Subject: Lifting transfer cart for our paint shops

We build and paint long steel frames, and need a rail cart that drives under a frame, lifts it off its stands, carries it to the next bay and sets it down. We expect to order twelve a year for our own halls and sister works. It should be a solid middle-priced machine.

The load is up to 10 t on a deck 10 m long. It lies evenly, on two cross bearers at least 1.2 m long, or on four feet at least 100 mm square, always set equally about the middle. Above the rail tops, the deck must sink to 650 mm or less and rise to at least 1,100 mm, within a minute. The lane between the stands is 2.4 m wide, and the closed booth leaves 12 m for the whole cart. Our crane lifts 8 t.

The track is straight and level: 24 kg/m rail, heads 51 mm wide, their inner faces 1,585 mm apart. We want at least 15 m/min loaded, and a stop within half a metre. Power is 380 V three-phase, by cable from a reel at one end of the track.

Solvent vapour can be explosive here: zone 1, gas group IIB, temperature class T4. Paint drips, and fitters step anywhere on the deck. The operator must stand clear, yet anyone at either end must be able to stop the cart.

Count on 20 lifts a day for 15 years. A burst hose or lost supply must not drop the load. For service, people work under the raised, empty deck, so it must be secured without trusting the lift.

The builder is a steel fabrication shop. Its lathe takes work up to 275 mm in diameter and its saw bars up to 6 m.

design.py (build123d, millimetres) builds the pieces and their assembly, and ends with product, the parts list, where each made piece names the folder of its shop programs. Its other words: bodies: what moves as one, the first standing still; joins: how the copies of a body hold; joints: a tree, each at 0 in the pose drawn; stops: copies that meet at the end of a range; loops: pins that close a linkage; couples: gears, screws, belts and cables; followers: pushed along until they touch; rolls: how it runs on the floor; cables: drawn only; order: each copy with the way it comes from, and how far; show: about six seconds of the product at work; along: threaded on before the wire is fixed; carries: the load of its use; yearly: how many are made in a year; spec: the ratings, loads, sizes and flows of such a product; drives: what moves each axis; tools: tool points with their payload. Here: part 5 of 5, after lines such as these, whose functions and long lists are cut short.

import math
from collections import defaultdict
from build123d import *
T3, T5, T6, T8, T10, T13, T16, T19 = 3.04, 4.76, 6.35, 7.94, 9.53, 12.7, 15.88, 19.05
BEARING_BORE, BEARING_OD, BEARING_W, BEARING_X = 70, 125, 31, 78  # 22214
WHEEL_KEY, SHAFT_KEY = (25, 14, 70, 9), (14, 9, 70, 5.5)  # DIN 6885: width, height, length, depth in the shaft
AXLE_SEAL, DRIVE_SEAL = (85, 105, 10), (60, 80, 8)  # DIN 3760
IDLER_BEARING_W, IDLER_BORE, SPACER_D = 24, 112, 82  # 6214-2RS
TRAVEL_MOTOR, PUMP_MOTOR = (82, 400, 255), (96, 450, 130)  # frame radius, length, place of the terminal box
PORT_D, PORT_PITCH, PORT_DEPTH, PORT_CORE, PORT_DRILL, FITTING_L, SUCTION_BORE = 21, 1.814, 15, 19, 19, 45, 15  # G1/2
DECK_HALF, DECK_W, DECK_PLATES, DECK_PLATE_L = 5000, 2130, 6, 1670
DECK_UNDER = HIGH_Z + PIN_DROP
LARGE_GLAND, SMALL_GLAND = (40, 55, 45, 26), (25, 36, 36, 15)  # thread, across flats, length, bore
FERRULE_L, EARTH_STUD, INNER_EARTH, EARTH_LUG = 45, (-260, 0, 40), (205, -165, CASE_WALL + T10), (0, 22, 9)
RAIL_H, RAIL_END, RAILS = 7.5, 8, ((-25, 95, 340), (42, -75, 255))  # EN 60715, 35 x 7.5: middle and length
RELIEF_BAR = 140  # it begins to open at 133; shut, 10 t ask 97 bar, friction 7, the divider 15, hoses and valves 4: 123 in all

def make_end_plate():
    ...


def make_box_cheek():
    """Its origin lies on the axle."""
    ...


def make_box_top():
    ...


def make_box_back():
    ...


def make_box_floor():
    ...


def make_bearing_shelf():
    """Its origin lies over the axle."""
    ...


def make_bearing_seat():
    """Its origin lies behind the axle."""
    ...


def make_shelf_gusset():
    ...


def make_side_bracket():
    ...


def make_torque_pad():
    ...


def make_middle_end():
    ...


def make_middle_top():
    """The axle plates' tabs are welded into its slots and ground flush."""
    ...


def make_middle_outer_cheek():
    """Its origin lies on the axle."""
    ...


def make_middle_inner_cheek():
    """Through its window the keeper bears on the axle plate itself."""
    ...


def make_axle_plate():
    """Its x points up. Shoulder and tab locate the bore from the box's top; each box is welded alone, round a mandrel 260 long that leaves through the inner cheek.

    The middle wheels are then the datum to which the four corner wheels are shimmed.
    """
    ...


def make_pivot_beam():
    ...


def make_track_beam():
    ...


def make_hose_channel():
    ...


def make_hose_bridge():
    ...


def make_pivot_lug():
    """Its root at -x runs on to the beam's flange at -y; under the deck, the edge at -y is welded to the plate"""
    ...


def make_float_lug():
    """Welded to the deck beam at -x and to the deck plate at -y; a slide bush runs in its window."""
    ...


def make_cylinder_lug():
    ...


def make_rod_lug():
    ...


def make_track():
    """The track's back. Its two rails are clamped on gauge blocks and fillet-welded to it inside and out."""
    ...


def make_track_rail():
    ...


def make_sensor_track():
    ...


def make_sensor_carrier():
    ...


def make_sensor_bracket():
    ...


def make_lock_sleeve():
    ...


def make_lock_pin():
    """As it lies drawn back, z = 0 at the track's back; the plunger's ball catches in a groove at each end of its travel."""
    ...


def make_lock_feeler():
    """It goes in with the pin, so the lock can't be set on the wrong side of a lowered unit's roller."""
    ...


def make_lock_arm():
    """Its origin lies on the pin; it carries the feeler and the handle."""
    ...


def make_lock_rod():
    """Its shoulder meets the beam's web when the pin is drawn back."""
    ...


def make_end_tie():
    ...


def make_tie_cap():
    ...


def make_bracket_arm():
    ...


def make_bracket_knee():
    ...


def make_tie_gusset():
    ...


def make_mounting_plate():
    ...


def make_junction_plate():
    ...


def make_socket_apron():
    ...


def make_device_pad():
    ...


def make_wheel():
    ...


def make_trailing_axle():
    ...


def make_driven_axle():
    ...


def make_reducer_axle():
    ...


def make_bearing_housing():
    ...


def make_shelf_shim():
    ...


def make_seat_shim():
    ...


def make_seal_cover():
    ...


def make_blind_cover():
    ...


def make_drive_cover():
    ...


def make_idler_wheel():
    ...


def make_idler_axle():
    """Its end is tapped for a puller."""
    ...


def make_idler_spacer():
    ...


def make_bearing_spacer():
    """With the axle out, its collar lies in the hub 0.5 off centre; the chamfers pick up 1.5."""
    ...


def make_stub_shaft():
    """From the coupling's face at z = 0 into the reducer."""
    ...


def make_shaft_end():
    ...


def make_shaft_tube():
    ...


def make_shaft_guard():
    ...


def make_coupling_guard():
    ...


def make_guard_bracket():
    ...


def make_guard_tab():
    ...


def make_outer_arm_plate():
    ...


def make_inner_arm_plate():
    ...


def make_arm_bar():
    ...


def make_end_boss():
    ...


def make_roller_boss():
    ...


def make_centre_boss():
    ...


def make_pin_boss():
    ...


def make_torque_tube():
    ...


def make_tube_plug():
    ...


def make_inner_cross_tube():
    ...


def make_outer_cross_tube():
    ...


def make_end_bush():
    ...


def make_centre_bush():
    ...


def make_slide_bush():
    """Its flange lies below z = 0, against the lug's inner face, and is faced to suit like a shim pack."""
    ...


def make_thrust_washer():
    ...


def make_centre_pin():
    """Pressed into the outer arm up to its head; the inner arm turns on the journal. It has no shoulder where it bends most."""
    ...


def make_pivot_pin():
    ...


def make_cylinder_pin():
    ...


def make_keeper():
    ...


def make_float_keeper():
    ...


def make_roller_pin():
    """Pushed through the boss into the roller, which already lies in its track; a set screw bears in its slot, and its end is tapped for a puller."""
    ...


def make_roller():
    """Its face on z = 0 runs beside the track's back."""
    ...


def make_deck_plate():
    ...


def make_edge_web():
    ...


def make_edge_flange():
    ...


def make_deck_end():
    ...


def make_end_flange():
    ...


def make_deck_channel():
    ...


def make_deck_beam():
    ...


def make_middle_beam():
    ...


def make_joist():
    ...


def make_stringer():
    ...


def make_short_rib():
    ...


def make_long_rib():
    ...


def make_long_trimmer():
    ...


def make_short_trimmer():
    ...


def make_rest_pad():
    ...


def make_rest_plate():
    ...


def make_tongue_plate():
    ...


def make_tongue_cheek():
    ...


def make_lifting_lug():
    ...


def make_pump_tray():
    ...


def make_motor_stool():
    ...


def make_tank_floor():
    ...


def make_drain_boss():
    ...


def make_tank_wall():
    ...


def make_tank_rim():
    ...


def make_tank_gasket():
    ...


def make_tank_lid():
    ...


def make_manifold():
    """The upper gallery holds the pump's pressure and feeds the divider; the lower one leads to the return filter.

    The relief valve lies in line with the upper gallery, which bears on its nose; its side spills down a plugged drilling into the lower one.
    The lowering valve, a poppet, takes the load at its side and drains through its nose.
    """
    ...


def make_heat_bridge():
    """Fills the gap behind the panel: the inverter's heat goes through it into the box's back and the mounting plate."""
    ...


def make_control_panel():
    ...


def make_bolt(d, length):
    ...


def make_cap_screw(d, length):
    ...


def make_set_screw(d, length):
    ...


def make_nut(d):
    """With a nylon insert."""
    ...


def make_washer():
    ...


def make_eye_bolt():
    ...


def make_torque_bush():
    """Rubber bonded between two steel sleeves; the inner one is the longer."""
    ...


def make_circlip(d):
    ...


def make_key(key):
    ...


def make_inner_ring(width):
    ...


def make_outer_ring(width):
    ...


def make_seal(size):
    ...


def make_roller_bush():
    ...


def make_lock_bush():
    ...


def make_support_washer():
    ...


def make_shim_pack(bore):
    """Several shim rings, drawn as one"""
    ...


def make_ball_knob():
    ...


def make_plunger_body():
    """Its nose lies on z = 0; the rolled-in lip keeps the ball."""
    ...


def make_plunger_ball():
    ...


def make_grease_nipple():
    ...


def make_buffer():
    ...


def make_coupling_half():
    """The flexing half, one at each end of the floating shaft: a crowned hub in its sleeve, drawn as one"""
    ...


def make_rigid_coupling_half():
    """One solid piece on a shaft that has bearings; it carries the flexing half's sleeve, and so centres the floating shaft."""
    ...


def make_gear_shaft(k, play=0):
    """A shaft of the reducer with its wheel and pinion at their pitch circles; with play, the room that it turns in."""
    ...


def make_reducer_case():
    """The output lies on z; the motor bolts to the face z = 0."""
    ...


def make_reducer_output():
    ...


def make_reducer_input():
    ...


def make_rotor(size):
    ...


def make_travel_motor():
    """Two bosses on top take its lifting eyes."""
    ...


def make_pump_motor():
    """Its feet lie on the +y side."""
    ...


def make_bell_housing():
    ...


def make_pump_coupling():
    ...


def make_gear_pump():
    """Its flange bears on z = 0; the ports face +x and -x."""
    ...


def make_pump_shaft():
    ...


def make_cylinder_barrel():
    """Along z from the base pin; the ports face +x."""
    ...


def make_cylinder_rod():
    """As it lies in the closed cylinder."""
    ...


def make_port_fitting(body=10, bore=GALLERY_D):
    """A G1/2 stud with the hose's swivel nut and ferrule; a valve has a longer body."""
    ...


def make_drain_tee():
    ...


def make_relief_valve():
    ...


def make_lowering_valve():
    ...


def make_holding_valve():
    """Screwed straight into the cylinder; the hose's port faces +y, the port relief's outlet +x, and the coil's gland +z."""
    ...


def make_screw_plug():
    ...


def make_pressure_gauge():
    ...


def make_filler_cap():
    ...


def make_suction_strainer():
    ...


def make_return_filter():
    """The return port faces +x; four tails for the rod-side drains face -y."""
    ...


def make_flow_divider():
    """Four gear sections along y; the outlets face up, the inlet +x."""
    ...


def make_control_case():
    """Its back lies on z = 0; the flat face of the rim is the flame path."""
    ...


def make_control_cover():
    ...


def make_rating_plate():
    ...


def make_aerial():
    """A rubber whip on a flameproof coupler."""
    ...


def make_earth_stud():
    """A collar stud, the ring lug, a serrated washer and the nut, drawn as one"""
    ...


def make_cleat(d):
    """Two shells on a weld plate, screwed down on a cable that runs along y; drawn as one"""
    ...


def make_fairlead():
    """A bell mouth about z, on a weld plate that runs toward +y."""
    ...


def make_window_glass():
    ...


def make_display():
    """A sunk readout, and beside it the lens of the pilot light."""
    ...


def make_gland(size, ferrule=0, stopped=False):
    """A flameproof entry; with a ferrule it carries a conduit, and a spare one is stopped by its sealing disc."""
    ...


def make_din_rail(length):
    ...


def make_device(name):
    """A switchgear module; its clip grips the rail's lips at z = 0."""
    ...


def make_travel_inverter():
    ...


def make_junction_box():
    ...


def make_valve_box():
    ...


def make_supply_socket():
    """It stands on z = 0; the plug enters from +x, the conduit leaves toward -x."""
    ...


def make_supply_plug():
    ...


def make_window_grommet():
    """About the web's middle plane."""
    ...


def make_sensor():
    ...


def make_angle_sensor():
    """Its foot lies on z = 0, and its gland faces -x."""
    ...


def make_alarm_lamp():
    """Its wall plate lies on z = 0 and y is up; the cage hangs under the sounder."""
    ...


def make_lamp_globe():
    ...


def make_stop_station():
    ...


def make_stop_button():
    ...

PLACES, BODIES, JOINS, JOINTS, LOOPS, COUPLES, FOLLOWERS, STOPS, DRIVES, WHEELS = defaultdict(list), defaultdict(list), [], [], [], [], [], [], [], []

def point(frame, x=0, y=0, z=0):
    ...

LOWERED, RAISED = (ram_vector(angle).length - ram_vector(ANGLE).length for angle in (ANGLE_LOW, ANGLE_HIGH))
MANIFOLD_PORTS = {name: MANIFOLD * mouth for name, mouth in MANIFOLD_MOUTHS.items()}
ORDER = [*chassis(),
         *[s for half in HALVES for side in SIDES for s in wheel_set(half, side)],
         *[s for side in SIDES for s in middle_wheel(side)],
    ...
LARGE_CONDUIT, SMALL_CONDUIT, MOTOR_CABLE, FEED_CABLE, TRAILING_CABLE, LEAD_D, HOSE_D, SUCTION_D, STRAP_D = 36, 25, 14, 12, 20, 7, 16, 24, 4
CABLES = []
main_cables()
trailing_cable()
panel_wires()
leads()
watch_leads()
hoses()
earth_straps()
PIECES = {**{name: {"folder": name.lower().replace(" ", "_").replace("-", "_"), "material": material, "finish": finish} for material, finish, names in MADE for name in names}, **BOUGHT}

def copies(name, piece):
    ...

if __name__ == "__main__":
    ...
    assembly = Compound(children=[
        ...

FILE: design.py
        *copies("End plate", make_end_plate()),  # End plate
        *copies("Box cheek", make_box_cheek()),  # Box cheek
        *copies("Box top", make_box_top()),  # Box top
        *copies("Box back", make_box_back()),  # Box back
        *copies("Box floor", make_box_floor()),  # Box floor
        *copies("Bearing shelf", make_bearing_shelf()),  # Bearing shelf
        *copies("Bearing seat", make_bearing_seat()),  # Bearing seat
        *copies("Shelf gusset", make_shelf_gusset()),  # Shelf gusset
        *copies("Side bracket", make_side_bracket()),  # Side bracket
        *copies("Torque pad", make_torque_pad()),  # Torque pad
        *copies("Middle end", make_middle_end()),  # Middle end
        *copies("Middle top", make_middle_top()),  # Middle top
        *copies("Middle outer cheek", make_middle_outer_cheek()),  # Middle outer cheek
        *copies("Middle inner cheek", make_middle_inner_cheek()),  # Middle inner cheek
        *copies("Axle plate", make_axle_plate()),  # Axle plate
        *copies("Hose channel", make_hose_channel()),  # Hose channel
        *copies("Sensor bracket", make_sensor_bracket()),  # Sensor bracket
        *copies("End tie", make_end_tie()),  # End tie
        *copies("Tie cap", make_tie_cap()),  # Tie cap
        *copies("Guard bracket", make_guard_bracket()),  # Guard bracket
        *copies("End flange", make_end_flange()),  # End flange
        *copies("Tie gusset", make_tie_gusset()),  # Tie gusset
        *copies("Tube plug", make_tube_plug()),  # Tube plug
        *copies("Bracket arm", make_bracket_arm()),  # Bracket arm
        *copies("Bracket knee", make_bracket_knee()),  # Bracket knee
        *copies("Mounting plate", make_mounting_plate()),  # Mounting plate
        *copies("Junction plate", make_junction_plate()),  # Junction plate
        *copies("Socket apron", make_socket_apron()),  # Socket apron
        *copies("Device pad", make_device_pad()),  # Device pad
        *copies("Pump tray", make_pump_tray()),  # Pump tray
        *copies("Motor stool", make_motor_stool()),  # Motor stool
        *copies("Deck plate", make_deck_plate()),  # Deck plate
        *copies("Edge web", make_edge_web()),  # Edge web
        *copies("Edge flange", make_edge_flange()),  # Edge flange
        *copies("Deck end", make_deck_end()),  # Deck end
        *copies("Deck channel", make_deck_channel()),  # Deck channel
        *copies("Stringer", make_stringer()),  # Stringer
        *copies("Short rib", make_short_rib()),  # Short rib
        *copies("Long rib", make_long_rib()),  # Long rib
        *copies("Long trimmer", make_long_trimmer()),  # Long trimmer
        *copies("Short trimmer", make_short_trimmer()),  # Short trimmer
        *copies("Rest pad", make_rest_pad()),  # Rest pad
        *copies("Rest plate", make_rest_plate()),  # Rest plate
        *copies("Hose bridge", make_hose_bridge()),  # Hose bridge
        *copies("Tongue plate", make_tongue_plate()),  # Tongue plate
        *copies("Tongue cheek", make_tongue_cheek()),  # Tongue cheek
        *copies("Lifting lug", make_lifting_lug()),  # Lifting lug
        *copies("Pivot beam", make_pivot_beam()),  # Pivot beam
        *copies("Track beam", make_track_beam()),  # Track beam
        *copies("Deck beam", make_deck_beam()),  # Deck beam
        *copies("Middle beam", make_middle_beam()),  # Middle beam
        *copies("Joist", make_joist()),  # Joist
        *copies("Pivot lug", make_pivot_lug()),  # Pivot lug
        *copies("Float lug", make_float_lug()),  # Float lug
        *copies("Cylinder lug", make_cylinder_lug()),  # Cylinder lug
        *copies("Rod lug", make_rod_lug()),  # Rod lug
        *copies("Track", make_track()),  # Track
        *copies("Sensor track", make_sensor_track()),  # Sensor track
        *copies("Track rail", make_track_rail()),  # Track rail
        *copies("Lock sleeve", make_lock_sleeve()),  # Lock sleeve
        *copies("Outer arm plate", make_outer_arm_plate()),  # Outer arm plate
        *copies("Inner arm plate", make_inner_arm_plate()),  # Inner arm plate
        *copies("Arm bar", make_arm_bar()),  # Arm bar
        *copies("End boss", make_end_boss()),  # End boss
        *copies("Roller boss", make_roller_boss()),  # Roller boss
        *copies("Centre boss", make_centre_boss()),  # Centre boss
        *copies("Pin boss", make_pin_boss()),  # Pin boss
        *copies("Torque tube", make_torque_tube()),  # Torque tube
        *copies("Inner cross tube", make_inner_cross_tube()),  # Inner cross tube
        *copies("Outer cross tube", make_outer_cross_tube()),  # Outer cross tube
        *copies("Shaft end", make_shaft_end()),  # Shaft end
        *copies("Shaft tube", make_shaft_tube()),  # Shaft tube
        *copies("Shaft guard", make_shaft_guard()),  # Shaft guard
        *copies("Coupling guard", make_coupling_guard()),  # Coupling guard
        *copies("Guard tab", make_guard_tab()),  # Guard tab
        *copies("Tank floor", make_tank_floor()),  # Tank floor
        *copies("Tank wall", make_tank_wall()),  # Tank wall
        *copies("Tank rim", make_tank_rim()),  # Tank rim
        *copies("Tank lid", make_tank_lid()),  # Tank lid
        *copies("Drain boss", make_drain_boss()),  # Drain boss
        *copies("Seal cover", make_seal_cover()),  # Seal cover
        *copies("Blind cover", make_blind_cover()),  # Blind cover
        *copies("Drive cover", make_drive_cover()),  # Drive cover
        *copies("Keeper", make_keeper()),  # Keeper
        *copies("Float keeper", make_float_keeper()),  # Float keeper
        *copies("Idler spacer", make_idler_spacer()),  # Idler spacer
        *copies("Shelf shim", make_shelf_shim()),  # Shelf shim

        *copies("Seat shim", make_seat_shim()),  # Seat shim
        *copies("Bearing spacer", make_bearing_spacer()),  # Bearing spacer
        *copies("Sensor carrier", make_sensor_carrier()),  # Sensor carrier
        *copies("Lock arm", make_lock_arm()),  # Lock arm
        *copies("Lock rod", make_lock_rod()),  # Lock rod
        *copies("Lock feeler", make_lock_feeler()),  # Lock feeler
        *copies("Wheel", make_wheel()),  # Wheel
        *copies("Idler wheel", make_idler_wheel()),  # Idler wheel
        *copies("Driven axle", make_driven_axle()),  # Driven axle
        *copies("Reducer axle", make_reducer_axle()),  # Reducer axle
        *copies("Trailing axle", make_trailing_axle()),  # Trailing axle
        *copies("Idler axle", make_idler_axle()),  # Idler axle
        *copies("Stub shaft", make_stub_shaft()),  # Stub shaft
        *copies("Lock pin", make_lock_pin()),  # Lock pin
        *copies("Centre pin", make_centre_pin()),  # Centre pin
        *copies("Pivot pin", make_pivot_pin()),  # Pivot pin
        *copies("Cylinder pin", make_cylinder_pin()),  # Cylinder pin
        *copies("Roller pin", make_roller_pin()),  # Roller pin
        *copies("Roller", make_roller()),  # Roller
        *copies("Manifold", make_manifold()),  # Manifold
        *copies("Control panel", make_control_panel()),  # Control panel
        *copies("Heat bridge", make_heat_bridge()),  # Heat bridge
        *copies("Bearing housing", make_bearing_housing()),  # Bearing housing
        *copies("End bush", make_end_bush()),  # End bush
        *copies("Centre bush", make_centre_bush()),  # Centre bush
        *copies("Slide bush", make_slide_bush()),  # Slide bush
        *copies("Thrust washer", make_thrust_washer()),  # Thrust washer
        *copies("Tank gasket", make_tank_gasket()),  # Tank gasket
        *copies("Reducer case", make_reducer_case()),  # Reducer case
        *copies("Reducer output", make_reducer_output()),  # Reducer output
        *copies("Reducer input", make_reducer_input()),  # Reducer input
        *copies("Travel motor", make_travel_motor()),  # Travel motor
        *copies("Pump motor", make_pump_motor()),  # Pump motor
        *copies("Coupling half", make_coupling_half()),  # Coupling half
        *copies("Rigid coupling half", make_rigid_coupling_half()),  # Rigid coupling half
        *copies("Torque bush", make_torque_bush()),  # Torque bush
        *copies("Eye bolt", make_eye_bolt()),  # Eye bolt
        *copies("Bell housing", make_bell_housing()),  # Bell housing
        *copies("Pump coupling", make_pump_coupling()),  # Pump coupling
        *copies("Gear pump", make_gear_pump()),  # Gear pump
        *copies("Pump shaft", make_pump_shaft()),  # Pump shaft
        *copies("Cylinder barrel", make_cylinder_barrel()),  # Cylinder barrel
        *copies("Cylinder rod", make_cylinder_rod()),  # Cylinder rod
        *copies("Relief valve", make_relief_valve()),  # Relief valve
        *copies("Lowering valve", make_lowering_valve()),  # Lowering valve
        *copies("Holding valve", make_holding_valve()),  # Holding valve
        *copies("Screw plug", make_screw_plug()),  # Screw plug
        *copies("Pressure gauge", make_pressure_gauge()),  # Pressure gauge
        *copies("Filler cap", make_filler_cap()),  # Filler cap
        *copies("Suction strainer", make_suction_strainer()),  # Suction strainer
        *copies("Return filter", make_return_filter()),  # Return filter
        *copies("Flow divider", make_flow_divider()),  # Flow divider
        *copies("Roller bush", make_roller_bush()),  # Roller bush
        *copies("Lock bush", make_lock_bush()),  # Lock bush
        *copies("Support washer", make_support_washer()),  # Support washer
        *copies("Shim pack 50", make_shim_pack(50)),  # Shim pack 50
        *copies("Shim pack 60", make_shim_pack(60)),  # Shim pack 60
        *copies("Ball knob", make_ball_knob()),  # Ball knob
        *copies("Plunger body", make_plunger_body()),  # Plunger body
        *copies("Plunger ball", make_plunger_ball()),  # Plunger ball
        *copies("Grease nipple", make_grease_nipple()),  # Grease nipple
        *copies("Buffer", make_buffer()),  # Buffer
        *copies("Control case", make_control_case()),  # Control case
        *copies("Control cover", make_control_cover()),  # Control cover
        *copies("Rating plate", make_rating_plate()),  # Rating plate
        *copies("Aerial", make_aerial()),  # Aerial
        *copies("Earth stud", make_earth_stud()),  # Earth stud
        *copies("Window glass", make_window_glass()),  # Window glass
        *copies("Display", make_display()),  # Display
        *copies("Travel inverter", make_travel_inverter()),  # Travel inverter
        *copies("Window grommet", make_window_grommet()),  # Window grommet
        *copies("Junction box", make_junction_box()),  # Junction box
        *copies("Valve box", make_valve_box()),  # Valve box
        *copies("Cleat 7", make_cleat(LEAD_D)),  # Cleat 7
        *copies("Cleat 12", make_cleat(FEED_CABLE)),  # Cleat 12
        *copies("Cleat 20", make_cleat(TRAILING_CABLE)),  # Cleat 20
        *copies("Cleat 36", make_cleat(LARGE_CONDUIT)),  # Cleat 36
        *copies("Fairlead", make_fairlead()),  # Fairlead
        *copies("Supply socket", make_supply_socket()),  # Supply socket
        *copies("Supply plug", make_supply_plug()),  # Supply plug
        *copies("Alarm lamp", make_alarm_lamp()),  # Alarm lamp
        *copies("Lamp globe", make_lamp_globe()),  # Lamp globe
        *copies("Stop station", make_stop_station()),  # Stop station
        *copies("Stop button", make_stop_button()),  # Stop button
        *copies("DIN rail", make_din_rail(RAILS[0][2])),  # DIN rail
        *copies("Short DIN rail", make_din_rail(RAILS[1][2])),  # Short DIN rail
        *copies("Suction fitting", make_port_fitting(bore=SUCTION_BORE)),  # Suction fitting
        *copies("Reducer third shaft", make_gear_shaft(1)),  # Reducer third shaft
        *copies("Reducer second shaft", make_gear_shaft(2)),  # Reducer second shaft
        *copies("Set screw M8x10", make_set_screw(8, 10)),  # Set screw M8x10
        *copies("Set screw M8x20", make_set_screw(8, 20)),  # Set screw M8x20
        *copies("Travel rotor", make_rotor(TRAVEL_MOTOR)),  # Travel rotor
        *copies("Pump rotor", make_rotor(PUMP_MOTOR)),  # Pump rotor
        *copies("Limit sensor", make_sensor()),  # Limit sensor
        *copies("Travel sensor", make_sensor()),  # Travel sensor
        *copies("Angle sensor", make_angle_sensor()),  # Angle sensor
        *copies("Wheel bearing inner ring", make_inner_ring(BEARING_W)),  # Wheel bearing inner ring
        *copies("Wheel bearing outer ring", make_outer_ring(BEARING_W)),  # Wheel bearing outer ring
        *copies("Idler bearing inner ring", make_inner_ring(IDLER_BEARING_W)),  # Idler bearing inner ring
        *copies("Idler bearing outer ring", make_outer_ring(IDLER_BEARING_W)),  # Idler bearing outer ring
        *copies("Axle seal", make_seal(AXLE_SEAL)),  # Axle seal
        *copies("Drive seal", make_seal(DRIVE_SEAL)),  # Drive seal
        *copies("Wheel key", make_key(WHEEL_KEY)),  # Wheel key
        *copies("Shaft key", make_key(SHAFT_KEY)),  # Shaft key
        *copies("Hose fitting", make_port_fitting()),  # Hose fitting
        *copies("Drain tee", make_drain_tee()),  # Drain tee
        *copies("Burst valve", make_port_fitting(20)),  # Burst valve
        *copies("Check valve", make_port_fitting(24)),  # Check valve
        *copies("Large gland", make_gland(LARGE_GLAND, FERRULE_L)),  # Large gland
        *copies("Large spare gland", make_gland(LARGE_GLAND, stopped=True)),  # Large spare gland
        *copies("Small gland", make_gland(SMALL_GLAND)),  # Small gland
        *copies("Small spare gland", make_gland(SMALL_GLAND, stopped=True)),  # Small spare gland
        *copies("Main breaker", make_device("Main breaker")),  # Main breaker
        *copies("Main contactor", make_device("Main contactor")),  # Main contactor
        *copies("Pump starter", make_device("Pump starter")),  # Pump starter
        *copies("Power supply", make_device("Power supply")),  # Power supply
        *copies("Safety relay", make_device("Safety relay")),  # Safety relay
        *copies("Thermistor relay", make_device("Thermistor relay")),  # Thermistor relay
        *copies("Terminal row", make_device("Terminal row")),  # Terminal row
        *copies("Radio receiver", make_device("Radio receiver")),  # Radio receiver
        *copies("Logic relay", make_device("Logic relay")),  # Logic relay
        *copies("Circlip 60", make_circlip(60)),  # Circlip 60
        *copies("Circlip 70", make_circlip(70)),  # Circlip 70
        *copies("Bolt M8x20", make_bolt(8, 20)),  # Bolt M8x20
        *copies("Bolt M8x25", make_bolt(8, 25)),  # Bolt M8x25
        *copies("Bolt M10x16", make_bolt(10, 16)),  # Bolt M10x16
        *copies("Bolt M10x20", make_bolt(10, 20)),  # Bolt M10x20
        *copies("Bolt M10x25", make_bolt(10, 25)),  # Bolt M10x25
        *copies("Bolt M10x40", make_bolt(10, 40)),  # Bolt M10x40
        *copies("Bolt M12x35", make_bolt(12, 35)),  # Bolt M12x35
        *copies("Bolt M16x45", make_bolt(16, 45)),  # Bolt M16x45
        *copies("Bolt M16x50", make_bolt(16, 50)),  # Bolt M16x50
        *copies("Bolt M16x70", make_bolt(16, 70)),  # Bolt M16x70
        *copies("Cap screw M5x8", make_cap_screw(5, 8)),  # Cap screw M5x8
        *copies("Cap screw M5x12", make_cap_screw(5, 12)),  # Cap screw M5x12
        *copies("Cap screw M5x20", make_cap_screw(5, 20)),  # Cap screw M5x20
        *copies("Cap screw M8x100", make_cap_screw(8, 100)),  # Cap screw M8x100
        *copies("Cap screw M10x25", make_cap_screw(10, 25)),  # Cap screw M10x25
        *copies("Cap screw M10x30", make_cap_screw(10, 30)),  # Cap screw M10x30
        *copies("Cap screw M12x120", make_cap_screw(12, 120)),  # Cap screw M12x120
        *copies("Nut M10", make_nut(10)),  # Nut M10
        *copies("Nut M16", make_nut(16)),  # Nut M16
        *copies("Nut M8", make_nut(8)),  # Nut M8
        *copies("Washer M16", make_washer()),  # Washer M16
    ])

product = {
    "name": "Explosion-proof lifting transfer cart",
    "yearly": 12,
    "pieces": PIECES,
    "bodies": dict(BODIES),
    "joins": JOINS,
    "joints": JOINTS,
    "loops": LOOPS,
    "stops": STOPS,
    "couples": COUPLES,
    "followers": FOLLOWERS,
    "rolls": {"along": [0, -1, 0], "wheels": WHEELS, "driven_by": "travel"},
    "drives": DRIVES,
    "tools": [{"on": "Deck plate-3", "at": [0, 0, DECK_UNDER + T10], "payload_kg": 10000}],
    "carries": [{"on": [f"Deck plate-{k + 1}" for k in range(DECK_PLATES)], "newtons": 98100}],
    # 380 V three-phase with earth, 15 A at most: trailing cable, plug and socket (32 A), 5 x 4 mm2 to the main breaker (20 A).
    #   Behind the main contactor: the pump starter feeds the pump motor (4 kW, 8.8 A) by 4 x 2.5 mm2; the inverter (5.5 A, 8.3 A peak)
    #   feeds the travel motor (2.2 kW, 5 A) and, from its brake output, the motor's spring brake by 8 x 1.5 mm2, whose last pair takes the winding's thermistors
    #   to the thermistor relay. Each cable carries its earth core.
    # 24 V, 5 A, from the power supply ahead of the contactor: safety relay, thermistor relay, logic relay, radio receiver, sensors and display (1 A in all).
    #   A 25-core cable runs from the terminal row (30 ways and 5 earths) to the junction box, and on to the valve box. The logic relay drives the lamps (0.4 A each),
    #   the lowering valve (0.8 A) and with it the four holding valves (0.33 A each); the four lift, four lock and two travel sensors reach its digital inputs,
    #   and the two angle sensors its analogue ones.
    #   Everything outside the boxes is flameproof or encapsulated: no circuit relies on intrinsic safety.
    #   Both stop buttons, the radio's stop and the thermistor relay lie in series in the safety relay's two channels: each drops the main contactor
    #   and the valves' supply, so both motors stop, the brake falls in and every cylinder is shut off by itself.
    #   Every move needs a key held on the radio, whose aerial stands outside the box, and sounds the lamps; travel and lift lock each other out.
    #   The angle sensors watch the whole stroke: if the units differ by 0.3 degrees (10 mm), or a signal falls under 4 mA, the pump stops and all five seat valves shut.
    #   Lifting, lowering and travel need all four lock sensors to see their locks drawn back; a broken lead counts as a set lock. With a lock set, the deck can only
    #   be raised, from 27 degrees to its upper limit and so away from the pins; with all four set, the radio's service key lets it down for two seconds, onto them.
    "cables": CABLES,
    "order": ORDER,
    "show": [{"move": {"near right lift": LOWERED}, "seconds": 1.5}, {"move": {"travel": 540}, "seconds": 1.5}, {"move": {"near right lift": RAISED, "pump": 3600}, "seconds": 1.5},
             {"move": {"travel": 0}, "seconds": 1.5}, {"move": {"near right lift": 0}, "seconds": 0.5}],
    "spec": {"grams": 7000000,
             "volts": 380, "watts": 7700, "loads": [{"in": "Manifold-1", "bar": RELIEF_BAR}],
             "flows": [{"of": "hydraulic oil", "bar": RELIEF_BAR, "in": point(MANIFOLD_PORTS["pump"], z=FITTING_L - 5), "out": point(MANIFOLD_PORTS["divider"], z=FITTING_L - 5)}]},
}
